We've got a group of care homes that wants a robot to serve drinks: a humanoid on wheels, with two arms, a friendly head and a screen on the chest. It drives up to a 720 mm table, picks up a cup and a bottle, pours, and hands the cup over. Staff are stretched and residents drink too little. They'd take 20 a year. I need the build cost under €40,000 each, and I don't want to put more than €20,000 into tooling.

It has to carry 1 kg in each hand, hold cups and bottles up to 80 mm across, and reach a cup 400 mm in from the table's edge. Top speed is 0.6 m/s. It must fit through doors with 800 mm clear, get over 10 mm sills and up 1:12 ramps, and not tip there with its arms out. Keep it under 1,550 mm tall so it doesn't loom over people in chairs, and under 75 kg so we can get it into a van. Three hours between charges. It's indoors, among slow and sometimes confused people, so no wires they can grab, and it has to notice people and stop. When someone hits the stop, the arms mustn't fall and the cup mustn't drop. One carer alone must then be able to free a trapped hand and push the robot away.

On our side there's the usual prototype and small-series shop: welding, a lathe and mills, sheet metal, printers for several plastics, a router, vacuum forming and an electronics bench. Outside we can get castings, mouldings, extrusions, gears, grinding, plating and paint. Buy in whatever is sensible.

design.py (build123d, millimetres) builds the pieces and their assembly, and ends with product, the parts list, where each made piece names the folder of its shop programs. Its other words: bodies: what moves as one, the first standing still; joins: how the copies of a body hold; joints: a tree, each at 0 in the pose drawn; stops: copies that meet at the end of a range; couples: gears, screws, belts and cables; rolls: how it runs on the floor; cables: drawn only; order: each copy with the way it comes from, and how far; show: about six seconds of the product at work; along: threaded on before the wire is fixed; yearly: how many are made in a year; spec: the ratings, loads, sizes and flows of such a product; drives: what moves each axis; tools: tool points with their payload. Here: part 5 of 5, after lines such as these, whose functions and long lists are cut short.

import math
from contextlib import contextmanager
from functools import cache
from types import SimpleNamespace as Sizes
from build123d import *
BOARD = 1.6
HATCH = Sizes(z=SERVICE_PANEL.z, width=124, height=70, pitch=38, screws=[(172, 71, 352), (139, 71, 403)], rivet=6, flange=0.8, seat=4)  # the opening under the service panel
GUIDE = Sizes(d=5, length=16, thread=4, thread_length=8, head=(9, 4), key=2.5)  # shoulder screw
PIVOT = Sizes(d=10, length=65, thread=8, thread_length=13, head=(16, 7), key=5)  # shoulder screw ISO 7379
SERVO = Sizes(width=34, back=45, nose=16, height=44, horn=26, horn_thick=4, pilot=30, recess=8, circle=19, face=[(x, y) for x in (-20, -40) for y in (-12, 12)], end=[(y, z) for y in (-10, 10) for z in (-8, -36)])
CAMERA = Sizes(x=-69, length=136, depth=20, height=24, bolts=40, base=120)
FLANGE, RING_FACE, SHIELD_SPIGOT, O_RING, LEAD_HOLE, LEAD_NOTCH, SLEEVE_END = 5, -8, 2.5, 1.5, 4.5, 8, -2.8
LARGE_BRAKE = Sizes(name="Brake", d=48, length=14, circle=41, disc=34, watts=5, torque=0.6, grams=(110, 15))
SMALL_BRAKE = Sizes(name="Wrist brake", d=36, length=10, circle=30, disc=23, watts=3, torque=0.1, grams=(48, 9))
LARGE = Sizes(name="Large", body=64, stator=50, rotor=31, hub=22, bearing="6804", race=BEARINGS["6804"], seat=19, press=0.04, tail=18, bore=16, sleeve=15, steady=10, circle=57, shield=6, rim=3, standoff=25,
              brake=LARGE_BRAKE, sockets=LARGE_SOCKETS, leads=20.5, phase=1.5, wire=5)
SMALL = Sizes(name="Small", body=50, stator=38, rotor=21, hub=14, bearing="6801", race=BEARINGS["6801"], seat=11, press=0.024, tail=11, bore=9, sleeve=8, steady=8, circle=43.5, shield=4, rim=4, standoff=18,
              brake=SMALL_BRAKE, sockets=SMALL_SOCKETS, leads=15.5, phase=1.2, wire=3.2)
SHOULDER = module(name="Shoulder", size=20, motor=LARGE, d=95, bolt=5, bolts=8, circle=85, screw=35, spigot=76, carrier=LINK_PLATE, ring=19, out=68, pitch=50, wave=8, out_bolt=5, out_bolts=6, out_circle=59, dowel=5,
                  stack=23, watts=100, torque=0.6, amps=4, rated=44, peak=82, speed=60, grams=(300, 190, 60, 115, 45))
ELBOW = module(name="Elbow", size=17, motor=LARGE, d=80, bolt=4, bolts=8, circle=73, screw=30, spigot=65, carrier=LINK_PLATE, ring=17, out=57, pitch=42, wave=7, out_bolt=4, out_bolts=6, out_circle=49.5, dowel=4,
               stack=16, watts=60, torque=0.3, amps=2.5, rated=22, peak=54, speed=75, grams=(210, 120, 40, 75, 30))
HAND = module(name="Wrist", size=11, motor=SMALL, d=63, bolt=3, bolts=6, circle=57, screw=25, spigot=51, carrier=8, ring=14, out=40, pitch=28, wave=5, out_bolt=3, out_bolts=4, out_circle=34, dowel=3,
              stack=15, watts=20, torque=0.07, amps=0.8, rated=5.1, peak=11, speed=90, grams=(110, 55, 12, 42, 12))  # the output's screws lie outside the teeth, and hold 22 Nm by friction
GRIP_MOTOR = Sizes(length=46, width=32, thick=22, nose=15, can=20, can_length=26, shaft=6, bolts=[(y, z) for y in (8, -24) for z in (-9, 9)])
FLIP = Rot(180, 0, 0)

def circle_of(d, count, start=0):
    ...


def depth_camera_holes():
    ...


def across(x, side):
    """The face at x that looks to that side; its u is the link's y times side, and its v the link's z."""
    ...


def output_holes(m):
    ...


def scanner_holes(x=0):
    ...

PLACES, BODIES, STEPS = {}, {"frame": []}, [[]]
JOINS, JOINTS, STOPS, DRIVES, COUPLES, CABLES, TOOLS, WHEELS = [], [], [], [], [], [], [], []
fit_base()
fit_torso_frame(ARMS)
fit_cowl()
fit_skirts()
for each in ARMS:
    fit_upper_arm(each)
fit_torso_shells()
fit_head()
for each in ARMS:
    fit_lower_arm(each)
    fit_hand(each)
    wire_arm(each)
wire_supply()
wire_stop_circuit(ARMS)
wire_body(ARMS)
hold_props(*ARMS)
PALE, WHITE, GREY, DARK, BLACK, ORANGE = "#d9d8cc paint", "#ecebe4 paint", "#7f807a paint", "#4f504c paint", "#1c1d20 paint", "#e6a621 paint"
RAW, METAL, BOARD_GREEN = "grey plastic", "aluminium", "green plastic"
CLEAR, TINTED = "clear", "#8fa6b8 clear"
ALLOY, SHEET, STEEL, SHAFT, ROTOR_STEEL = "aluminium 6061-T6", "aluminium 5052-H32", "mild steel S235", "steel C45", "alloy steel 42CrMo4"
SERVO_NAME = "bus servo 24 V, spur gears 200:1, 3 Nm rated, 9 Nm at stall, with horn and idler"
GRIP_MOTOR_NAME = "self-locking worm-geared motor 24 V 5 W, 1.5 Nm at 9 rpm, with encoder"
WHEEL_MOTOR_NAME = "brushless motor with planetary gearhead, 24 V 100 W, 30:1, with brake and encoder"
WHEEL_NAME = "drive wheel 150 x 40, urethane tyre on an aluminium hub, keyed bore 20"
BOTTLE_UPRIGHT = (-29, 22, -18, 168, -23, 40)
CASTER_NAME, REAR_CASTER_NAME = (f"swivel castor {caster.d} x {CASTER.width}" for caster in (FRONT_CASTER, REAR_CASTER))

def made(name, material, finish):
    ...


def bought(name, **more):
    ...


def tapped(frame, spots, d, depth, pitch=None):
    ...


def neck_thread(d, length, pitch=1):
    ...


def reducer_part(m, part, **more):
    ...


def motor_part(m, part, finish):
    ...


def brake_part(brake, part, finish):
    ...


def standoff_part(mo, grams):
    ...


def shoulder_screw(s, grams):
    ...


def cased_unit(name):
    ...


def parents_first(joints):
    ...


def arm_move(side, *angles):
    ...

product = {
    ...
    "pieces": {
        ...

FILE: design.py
        "Right pedestal stay": made("Right pedestal stay", "resin", RAW),
        "Right hip cover": made("Right hip cover", "resin", DARK),
        "Right rear hip cover": made("Right rear hip cover", "resin", DARK),
        "Front stay": made("Front stay", "resin", RAW),
        "Hand front ring": made("Hand front ring", "resin", ORANGE),
        "Hand rear ring": made("Hand rear ring", "resin", ORANGE),
        "Battery pad": made("Battery pad", "foam", "black rubber"),
        "Tail rail": made("Tail rail", "resin", RAW),
        "Lower chest rib": made("Lower chest rib", "resin", RAW),
        "Upper chest rib": made("Upper chest rib", "resin", RAW),
        "Lower back rib": made("Lower back rib", "resin", RAW),
        "Upper back rib": made("Upper back rib", "resin", RAW),
        "Scanner visor": made("Scanner visor", "resin", BLACK),
        "Knee visor": made("Knee visor", "resin", BLACK),
        "Service panel": made("Service panel", "resin", DARK),
        "Screen bezel": made("Screen bezel", "resin", PALE),
        "Camera hood": made("Camera hood", "resin", BLACK),
        "Hip disc": made("Hip disc", "resin", PALE),
        "Ear rim": made("Ear rim", "resin", DARK),
        "Ear disc": made("Ear disc", "resin", PALE),
        "Head band": made("Head band", "resin", ORANGE),
        "Neck collar": made("Neck collar", "resin", GREY),
        "Finger": made("Finger", "resin", PALE),
        "Thumb": made("Thumb", "resin", PALE),
        "Face": made("Face", "resin", WHITE),
        "Eye": made("Eye", "acrylic", TINTED),
        "Upper arm front shell": made("Upper arm front shell", "resin", PALE),
        "Elbow front cover": made("Elbow front cover", "resin", PALE),
        "Shoulder front shell": made("Shoulder front shell", "resin", PALE),
        "Forearm front shell": made("Forearm front shell", "resin", PALE),
        "Cuff front shell": made("Cuff front shell", "resin", PALE),
        "Wrist front shell": made("Wrist front shell", "resin", PALE),
        "Hand front shell": made("Hand front shell", "resin", PALE),
        "Upper arm rear shell": made("Upper arm rear shell", "resin", GREY),
        "Elbow rear cover": made("Elbow rear cover", "resin", GREY),
        "Shoulder rear shell": made("Shoulder rear shell", "resin", PALE),
        "Forearm rear shell": made("Forearm rear shell", "resin", GREY),
        "Cuff rear shell": made("Cuff rear shell", "resin", GREY),
        "Wrist rear shell": made("Wrist rear shell", "resin", PALE),
        "Hand rear shell": made("Hand rear shell", "resin", PALE),
        "Front skirt": made("Front skirt", "ABS", GREY),
        "Side skirt": made("Side skirt", "ABS", GREY),
        "Rear skirt": made("Rear skirt", "ABS", GREY),
        "Skirt bracket": made("Skirt bracket", STEEL, "zinc steel"),
        "Skirt lug": made("Skirt lug", "ABS", RAW),
        "Skirt buffer": made("Skirt buffer", "foam", "black rubber"),
        "Chest panel": made("Chest panel", "acrylic", CLEAR),
        "Finger pad": made("Finger pad", "rubber NBR", "black rubber"),
        "Chassis plate": made("Chassis plate", STEEL, "zinc steel"),
        "Battery tray": made("Battery tray", STEEL, "zinc steel"),
        "Battery strap": made("Battery strap", STEEL, "zinc steel"),
        "Deck": made("Deck", SHEET, METAL),
        "Deck post": made("Deck post", ALLOY, METAL),
        "Torso post": made("Torso post", ALLOY, METAL),
        "Left axle block": made("Left axle block", ALLOY, METAL),
        "Right axle block": made("Right axle block", ALLOY, METAL),
        "Rocker arm": made("Rocker arm", ALLOY, METAL),
        "Rocker clevis": made("Rocker clevis", STEEL, "zinc steel"),
        "Axle": made("Axle", SHAFT, "steel"),
        "Column": made("Column", ALLOY, METAL),
        "Column foot": made("Column foot", ALLOY, METAL),
        "Column head": made("Column head", ALLOY, METAL),
        "Gusset": made("Gusset", ALLOY, METAL),
        "Shoulder beam": made("Shoulder beam", ALLOY, METAL),
        "Neck plate": made("Neck plate", ALLOY, METAL),
        "Hip plate": made("Hip plate", ALLOY, DARK),
        "Shoulder upright": made("Shoulder upright", ALLOY, METAL),
        "Neck housing": made("Neck housing", ALLOY, METAL),
        "Neck sleeve": made("Neck sleeve", ALLOY, METAL),
        "Neck pinion": made("Neck pinion", "acetal (POM)", "white plastic"),
        "Neck fork": made("Neck fork", SHEET, METAL),
        "Head frame": made("Head frame", SHEET, METAL),
        "Camera bracket": made("Camera bracket", SHEET, METAL),
        "Shoulder yoke": made("Shoulder yoke", ALLOY, METAL),
        "Forearm bracket": made("Forearm bracket", ALLOY, METAL),
        "Cuff bracket": made("Cuff bracket", ALLOY, METAL),
        "Wrist bracket": made("Wrist bracket", ALLOY, METAL),
        "Upper arm link": made("Upper arm link", ALLOY, METAL),
        "Palm": made("Palm", SHEET, METAL),
        "Finger shaft": made("Finger shaft", "stainless steel 303", "steel"),
        "Finger gear": made("Finger gear", "aluminium 7075-T6", METAL),
        "Grip pinion": made("Grip pinion", "brass C360", "brass"),
        "Hand board": made("Hand board", "FR4", BOARD_GREEN),
        "Distribution board": made("Distribution board", "FR4", BOARD_GREEN),
        "Logic board": made("Logic board", "FR4", BOARD_GREEN),
        "Shoulder housing": made("Shoulder housing", ALLOY, METAL),
        "Shoulder rotor shaft": made("Shoulder rotor shaft", ROTOR_STEEL, "steel"),
        "Shoulder output flange": made("Shoulder output flange", ALLOY, METAL),
        "Shoulder wire sleeve": made("Shoulder wire sleeve", ALLOY, METAL),
        "Shoulder flexspline": reducer_part(SHOULDER, 0),
        "Shoulder circular spline": reducer_part(SHOULDER, 1, threads=tapped(Pos(Z=-FLANGE), output_holes(SHOULDER), SHOULDER.out_bolt, 12)),
        "Shoulder wave generator": reducer_part(SHOULDER, 2),
        "Shoulder stator": motor_part(SHOULDER, 3, "copper"),
        "Shoulder rotor": motor_part(SHOULDER, 4, "blackened steel"),
        "Shoulder lip seal": bought(f"rotary shaft lip seal {SHOULDER.out} x {SHOULDER.out + 6} x 3", material="rubber NBR", finish="black rubber", grams=2),
        "Shoulder cable bush": bought(f"nylon cable bush, tube of bore {SHOULDER.motor.sleeve - 3} cut to {BOARD - SHOULDER.board:g}", material="PA6", finish="white plastic", grams=1),
        "Shoulder O-ring": bought(f"ORING {SHOULDER.out + 2}x{O_RING}"),
        "Elbow housing": made("Elbow housing", ALLOY, METAL),
        "Elbow rotor shaft": made("Elbow rotor shaft", ROTOR_STEEL, "steel"),
        "Elbow output flange": made("Elbow output flange", ALLOY, METAL),
        "Elbow wire sleeve": made("Elbow wire sleeve", ALLOY, METAL),
        "Elbow flexspline": reducer_part(ELBOW, 0),
        "Elbow circular spline": reducer_part(ELBOW, 1, threads=tapped(Pos(Z=-FLANGE), output_holes(ELBOW), ELBOW.out_bolt, 12)),
        "Elbow wave generator": reducer_part(ELBOW, 2),
        "Elbow stator": motor_part(ELBOW, 3, "copper"),
        "Elbow rotor": motor_part(ELBOW, 4, "blackened steel"),
        "Elbow lip seal": bought(f"rotary shaft lip seal {ELBOW.out} x {ELBOW.out + 6} x 3", material="rubber NBR", finish="black rubber", grams=2),
        "Elbow cable bush": bought(f"nylon cable bush, tube of bore {ELBOW.motor.sleeve - 3} cut to {BOARD - ELBOW.board:g}", material="PA6", finish="white plastic", grams=1),
        "Elbow O-ring": bought(f"ORING {ELBOW.out + 2}x{O_RING}"),
        "Wrist housing": made("Wrist housing", ALLOY, METAL),
        "Wrist rotor shaft": made("Wrist rotor shaft", ROTOR_STEEL, "steel"),
        "Wrist output flange": made("Wrist output flange", ALLOY, METAL),
        "Wrist wire sleeve": made("Wrist wire sleeve", ALLOY, METAL),
        "Wrist flexspline": reducer_part(HAND, 0),
        "Wrist circular spline": reducer_part(HAND, 1, threads=tapped(Pos(Z=-FLANGE), output_holes(HAND), HAND.out_bolt, 12)),
        "Wrist wave generator": reducer_part(HAND, 2),
        "Wrist stator": motor_part(HAND, 3, "copper"),
        "Wrist rotor": motor_part(HAND, 4, "blackened steel"),
        "Wrist lip seal": bought(f"rotary shaft lip seal {HAND.out} x {HAND.out + 6} x 3", material="rubber NBR", finish="black rubber", grams=2),
        "Wrist cable bush": bought(f"nylon cable bush, tube of bore {HAND.motor.sleeve - 3} cut to {BOARD - HAND.board:g}", material="PA6", finish="white plastic", grams=1),
        "Wrist O-ring": bought(f"ORING {HAND.out + 2}x{O_RING}"),
        "Large end shield": made("Large end shield", ALLOY, METAL),
        "Large encoder cover": made("Large encoder cover", "resin", "black plastic"),
        "Large driver board": made("Large driver board", "FR4", BOARD_GREEN),
        "Large motor encoder": bought(f"reflective optical encoder disc on hub, bore {LARGE.tail}", material=ALLOY, finish=METAL, grams=3),
        "Large output encoder": bought(f"absolute encoder magnet ring, bore {LARGE.sleeve}", material="steel", finish="blackened steel", grams=3),
        "Small end shield": made("Small end shield", ALLOY, METAL),
        "Small encoder cover": made("Small encoder cover", "resin", "black plastic"),
        "Small driver board": made("Small driver board", "FR4", BOARD_GREEN),
        "Small motor encoder": bought(f"reflective optical encoder disc on hub, bore {SMALL.tail}", material=ALLOY, finish=METAL, grams=2),
        "Small output encoder": bought(f"absolute encoder magnet ring, bore {SMALL.sleeve}", material="steel", finish="blackened steel", grams=1.9),
        "Large standoff": standoff_part(LARGE, 2.7),
        "Small standoff": standoff_part(SMALL, 2),
        "Large sleeve bearing": bought(f"polymer plain bearing {LARGE.sleeve} x {LARGE.bore} x {LARGE.steady}", material="acetal (POM)", finish="grey plastic", grams=0.4),
        "Small sleeve bearing": bought(f"polymer plain bearing {SMALL.sleeve} x {SMALL.bore} x {SMALL.steady}", material="acetal (POM)", finish="grey plastic", grams=0.2),
        "Brake": brake_part(LARGE_BRAKE, 0, "zinc steel"),
        "Brake disc": brake_part(LARGE_BRAKE, 1, "steel"),
        "Wrist brake": brake_part(SMALL_BRAKE, 0, "zinc steel"),
        "Wrist brake disc": brake_part(SMALL_BRAKE, 1, "steel"),
        "Bearing 6801 outer": bought("BEARING 6801"),
        "Bearing 6801 inner": bought("BEARING 6801"),
        "Bearing 6804 outer": bought("BEARING 6804"),
        "Bearing 6804 inner": bought("BEARING 6804"),
        "Bearing 6004 outer": bought("BEARING 6004"),
        "Bearing 6004 inner": bought("BEARING 6004"),
        "Bearing 6806 outer": bought("ball bearing 6806-2RS 30 x 42 x 7", finish="steel", grams=16),
        "Bearing 6806 inner": bought("ball bearing 6806-2RS 30 x 42 x 7", finish="steel", grams=9),
        "Circlip": bought("circlip DIN 471-30", finish="blackened steel", grams=3, material="spring steel", flexible=True),
        "Neck servo": bought(SERVO_NAME, finish="black plastic", grams=150, threads=tapped(Pos(), SERVO.face, 3, 6) + tapped(across(-SERVO.back, -1), SERVO.end, 3, 6)),
        "Neck servo horn": bought(SERVO_NAME, finish=METAL, grams=20, threads=[t for z in (SERVO.horn_thick, -SERVO.height) for t in tapped(Pos(Z=z), circle_of(SERVO.circle, 4, 45), 3, SERVO.horn_thick)]),
        "Grip motor": bought(GRIP_MOTOR_NAME, finish="zinc steel", grams=125, threads=tapped(FLIP, GRIP_MOTOR.bolts, 3, 6)),
        "Grip motor shaft": bought(GRIP_MOTOR_NAME, finish="steel", grams=12),
        "Finger bush": bought("flanged plain bearing 5 x 8 x 4", finish="bronze", grams=1, material="sintered bronze"),
        "Wheel gearmotor": bought(WHEEL_MOTOR_NAME, finish="black paint", grams=1600),
        "Wheel gearmotor shaft": bought(WHEEL_MOTOR_NAME, finish="steel", grams=60),
        "Drive wheel": bought(WHEEL_NAME, finish=METAL, grams=520, material=ALLOY),
        "Tyre": bought(WHEEL_NAME, finish="black rubber", grams=230, material="TPU"),
        "Link grommet": bought("nylon cable grommet for a 16 hole", finish="black plastic", grams=0.5, material="PA6"),
        "Guide screw": shoulder_screw(GUIDE, 5),
        "Insert M4": bought("INSERT M4x8"),
        "Pivot screw": shoulder_screw(PIVOT, 55),
        "Pivot bush": bought("flanged plain bearing 10 x 15 x 16", finish="bronze", grams=13, material="sintered bronze"),
        "Lock nut M8": bought("ISO7040 M8"),
        "Nut M8": bought("ISO4032 M8"),
        "Cable grommet": bought("nylon cable grommet for a 25 hole", finish="black plastic", grams=1, material="PA6"),
        "Large lead grommet": bought(f"nylon grommet sleeve 4.4 x 3.4 x {SHIELD_SPIGOT + LARGE.shield}", finish="white plastic", grams=0.1, material="PA6"),
        "Small lead grommet": bought(f"nylon grommet sleeve 4.4 x 3.4 x {SHIELD_SPIGOT + SMALL.shield}", finish="white plastic", grams=0.1, material="PA6"),
        "Wheel key": bought("parallel key DIN 6885 A 6 x 6 x 28", finish="steel", grams=8, material="steel C45"),
        "Axle key": bought("parallel key DIN 6885 A 4 x 4 x 22", finish="steel", grams=3, material="steel C45"),
        "Wheel washer": bought("washer 6.6 x 30 x 2", finish="zinc steel", grams=10, material="steel"),
        "Caster plate": bought(CASTER_NAME, finish="zinc steel", grams=140),
        "Caster fork": bought(CASTER_NAME, finish="zinc steel", grams=150),
        "Caster wheel": bought(CASTER_NAME, finish="grey plastic", grams=130),
        "Rear caster plate": bought(REAR_CASTER_NAME, finish="zinc steel", grams=140),
        "Rear caster fork": bought(REAR_CASTER_NAME, finish="zinc steel", grams=125),
        "Rear caster wheel": bought(REAR_CASTER_NAME, finish="grey plastic", grams=90),
        "Battery": bought("lithium battery pack 24 V 30 Ah with management board, protection and thermistor", finish="blue plastic", grams=6500),
        "Computer": cased_unit("Computer"),
        "Wheel driver": cased_unit("Wheel driver"),
        "Base controller": cased_unit("Base controller"),
        "Converter 12 V": cased_unit("Converter 12 V"),
        "Converter 5 V": cased_unit("Converter 5 V"),
        "Safety relay": cased_unit("Safety relay"),
        "Contactor": cased_unit("Contactor"),
        "Main fuse": cased_unit("Main fuse"),
        "Precharge resistor": cased_unit("Precharge resistor"),
        "Precharge relay": cased_unit("Precharge relay"),
        "Brake chopper": cased_unit("Brake chopper"),
        "Release battery": cased_unit("Release battery"),
        "Laser scanner": bought("laser scanner 12 V 4 W, 10 m, with field outputs", finish="black plastic", grams=130, threads=tapped(Pos(Z=8), scanner_holes(), 3, 8)),
        "Floor sensor": bought("time-of-flight obstacle and cliff sensor 24 V 2 W, field 90 x 30 degrees aimed 25 down, with field outputs", finish="black plastic", grams=20),
        "Fan": bought("fan 50 x 15, 5 V 1 W", finish="black plastic", grams=25),
        "Loudspeaker": bought("loudspeaker 50 mm 4 ohm 5 W", finish="black plastic", grams=70),
        "Ultrasonic probe": bought("ultrasonic range sensor 40 kHz", finish="black plastic", grams=3),
        "Stop button": bought("emergency stop button 22 mm, two channels", finish="red plastic", grams=45, threads=neck_thread(22, 17)),
        "Main switch": bought("main switch 22 mm, 24 V 50 A", finish="steel", grams=40, threads=neck_thread(22, 17)),
        "Charge socket": bought("charge socket 22 mm, 30 V 10 A with interlock contact", finish="black plastic", grams=30, threads=neck_thread(22, 17)),
        "Release button": bought("push button 22 mm with guard ring, 24 V 5 A", finish="blue plastic", grams=25, threads=neck_thread(22, 17)),
        "Freewheel switch": bought("latching switch 22 mm, 24 V 5 A, two contacts", finish="blue plastic", grams=25, threads=neck_thread(22, 17)),
        "Rivet nut M4": bought("blind rivet nut M4", material="steel", finish="zinc steel", grams=1.5, threads=tapped(Pos(Z=HATCH.flange), [(0, 0)], 4, 10 + HATCH.flange)),
        "Bumper switch": bought("plunger limit switch M8, normally closed, overtravel 10", finish="steel", grams=10, threads=neck_thread(8, 8)),
        "Panel nut M22": bought("panel nut M22x1", finish="black plastic", grams=3, threads=tapped(Pos(Z=4), [(0, 0)], 22, 4, 1)),
        "Panel nut M8": bought("panel nut M8x1", finish="black plastic", grams=1, threads=tapped(Pos(Z=3), [(0, 0)], 8, 3, 1)),
        "Nut M6": bought("ISO4032 M6"),
        "Display": bought("LCD display module 8 inch, 12 V 5 W", finish="black plastic", grams=260),
        "Depth camera": bought("depth camera module, USB 5 V 2 W", finish="black plastic", grams=20, threads=tapped(FLIP, depth_camera_holes(), 3, 6)),
        "Stereo camera": bought("stereo camera, USB 5 V 2 W", finish="black plastic", grams=110, threads=tapped(FLIP, [(-CAMERA.bolts / 2, 0), (CAMERA.bolts / 2, 0)], 3, 8)),
        "Microphone array": bought("microphone array, USB 5 V", finish="black plastic", grams=12),
        "Finger spacer": bought("nylon spacer 12 x 7.2 x 4.5", finish="white plastic", grams=0.4, material="PA6"),
        "Spacer 3": bought("nylon spacer 5 x 2.7 x 3", finish="white plastic", grams=0.1, material="PA6"),
        "Spacer 6": bought("nylon spacer 6 x 3.2 x 6", finish="white plastic", grams=0.2, material="PA6"),
        "Cup": bought("square plastic cup", finish="#d8d4bc plastic", grams=70, material="PP", prop=True),
        "Bottle": bought("small drink bottle", finish="#2b2a20 plastic", grams=30, material="PET", prop=True),
        "Bottle cap": bought("pouring cap", finish="white plastic", grams=20, material="PP", prop=True),
        "Dowel 3x12": bought("ISO2338 3x12"),
        "Dowel 4x12": bought("ISO2338 4x12"),
        "Dowel 4x40": bought("ISO2338 4x40"),
        "Dowel 5x12": bought("ISO2338 5x12"),
        "Screw M2.5x6": bought("ISO4762 M2.5x6"),
        "Screw M2.5x8": bought("ISO4762 M2.5x8"),
        "Screw M2.5x16": bought("ISO4762 M2.5x16"),
        "Screw M2.5x20": bought("ISO4762 M2.5x20"),
        "Screw M3x6": bought("ISO4762 M3x6"),
        "Screw M3x8": bought("ISO4762 M3x8"),
        "Screw M3x10": bought("ISO4762 M3x10"),
        "Screw M3x12": bought("ISO4762 M3x12"),
        "Screw M3x16": bought("ISO4762 M3x16"),
        "Screw M3x20": bought("ISO4762 M3x20"),
        "Screw M3x25": bought("ISO4762 M3x25"),
        "Screw M4x8": bought("ISO4762 M4x8"),
        "Screw M4x10": bought("ISO4762 M4x10"),
        "Screw M4x12": bought("ISO4762 M4x12"),
        "Screw M4x20": bought("ISO4762 M4x20"),
        "Screw M4x30": bought("ISO4762 M4x30"),

        "Screw M5x12": bought("ISO4762 M5x12"),
        "Screw M5x16": bought("ISO4762 M5x16"),
        "Screw M5x25": bought("ISO4762 M5x25"),
        "Screw M5x35": bought("ISO4762 M5x35"),
        "Screw M6x10": bought("ISO4762 M6x10"),
        "Screw M6x12": bought("ISO4762 M6x12"),
        "Screw M6x16": bought("ISO4762 M6x16"),
        "Screw M6x20": bought("ISO4762 M6x20"),
        "Screw M6x25": bought("ISO4762 M6x25"),
        "Screw M8x25": bought("ISO4762 M8x25"),
        "Set screw M4x5": bought("ISO4026 M4x5"),
        "Tapping screw 2.9x9.5": bought("TAPPING 2.9x9.5"),
        "Tapping screw 2.9x13": bought("TAPPING 2.9x13"),
        "Tapping screw 2.9x16": bought("TAPPING 2.9x16"),
        "Tapping screw 2.9x19": bought("TAPPING 2.9x19"),
        "Tapping screw 3.5x13": bought("TAPPING 3.5x13"),
        "Tapping screw 3.5x16": bought("TAPPING 3.5x16"),
        "Tapping screw 3.5x25": bought("TAPPING 3.5x25"),
    },
    "bodies": BODIES,
    # Machine screws and set screws get medium threadlocker. "glue" is retaining compound on metal seats, peelable tape at the display, and acrylic adhesive elsewhere.
    # Pressed bearing rings and wave generators get retaining compound as well; dowels and lip seals are drawn without their oversize
    "joins": JOINS,
    "joints": parents_first(JOINTS),  # the driven ranges are the controller's, which also keeps the arms off the body; they have no hard stops
    "stops": STOPS,
    "couples": COUPLES,
    "drives": DRIVES,
    "tools": TOOLS,
    "rolls": {"along": [-1, 0, 0], "wheels": WHEELS},
    # Battery, 24 V 30 Ah -> 40 A fuse -> main switch -> two rails; the charge socket goes to the pack's management board, and its interlock opens the safety relay.
    # Drive rail, 24 V 30 A: two contactors in series -> distribution board, 4 x 15 A: left arm, right arm, left and right wheel driver. The controller keeps their sum within 30 A.
    #   The first contactor closes first; the precharge relay then charges the rail through the resistor, past the second, and opens when that has closed.
    #   The brake chopper holds the rail under 31 V, also when it is cut off.
    #   Each arm, 14.5 A with every motor at its rating, is a chain of hybrid cables (supply, CAN and the release core) through the joints' sleeves: three large and three small driver boards, then the hand board.
    #   As far as the elbow each pole has 2 x 0.75 mm2 and two contacts; from there 0.34 mm2 behind the elbow board's 5 A fuse; the hand board has a 1 A fuse.
    #   A driver board feeds its motor (three leads) and its brake (two), and reads the motor's code disc and the output's magnet ring with sensors on its underside. The hand board feeds the grip motor.
    #   Each wheel driver reaches its motor, brake and encoder by one cable, the base controller by CAN, and the safety relay by its enable, slow and brake release lines.
    # Logic rail, 24 V 8 A, logic board: 7.5 A for the 12 V converter (computer, and through it scanner, display, cameras, microphones, loudspeakers),
    #   3 A for the 5 V converter (base controller, and through it eight probes and two fans), 5 A for the freewheel switch and the two release buttons (1.3 A an arm),
    #   and 5 A for the floor sensor and the safety relay, one of whose contacts feeds the two neck servos; their bus comes from the computer.
    #   These last two outlets lie behind the release battery, which the rail keeps charged. It takes over when the rail fails, lasts 15 minutes at their 10 A, and cuts off after 30.
    #   The base controller isn't behind it: when that falls silent on CAN, the safety relay drops both contactors and the neck, so that the drive rail is precharged again when power returns.
    # Stop circuit: the two-channel button opens the safety relay, which drops both contactors, the precharge relay and the neck, and checks their mirror contacts before it closes them again.
    #   The brakes of the wheels and of all twelve arm joints close, and the worms keep the grip.
    #   The nine bumper switches stop the wheels only, while the arms hold their load; the relay then allows 0.1 m/s away from the strip that is pressed.
    #   It allows more than 0.1 m/s only straight ahead, while the scanner's field is clear and the floor sensor sees bare floor from 300 to 800 before the toes; from 0.6 m/s the robot stops in 240.
    # Release, also with the stop button pressed, from the logic rail, for which the pack keeps a reserve: the freewheel switch latches, bars driving and lifts the wheel brakes.
    #   The button behind a shoulder feeds that arm's release core, which lifts its six brakes and opens its grip through diodes, with no drive rail, arm fuse or microcontroller.
    #   The carer's other hand bears the arm, with 70 N at the forearm at most; when the button is let go the brakes close.
    "cables": CABLES,
    "order": STEPS[0],
    "show": [
        {"move": {"roll": 250, "neck pan": -30, **arm_move("right", *BOTTLE_UPRIGHT)}, "seconds": 2},
        {"move": {"neck pan": 0, "neck tilt": -15, **arm_move("right", 3, 4, 11, 5, -19, 0), **arm_move("left", 14, 0, 10, -9, -19, -3)}, "seconds": 2},
        {"move": {"neck pan": 35, "neck tilt": 8, **arm_move("right", *BOTTLE_UPRIGHT), **arm_move("left", 26, 13, -4, -2, -10, -26)}, "seconds": 2},
        {"move": {"left grip": 3}, "seconds": 0.5},
    ],
    "spec": {"grams": 65500, "volts": 24, "size": [None, None, 1400]},
}
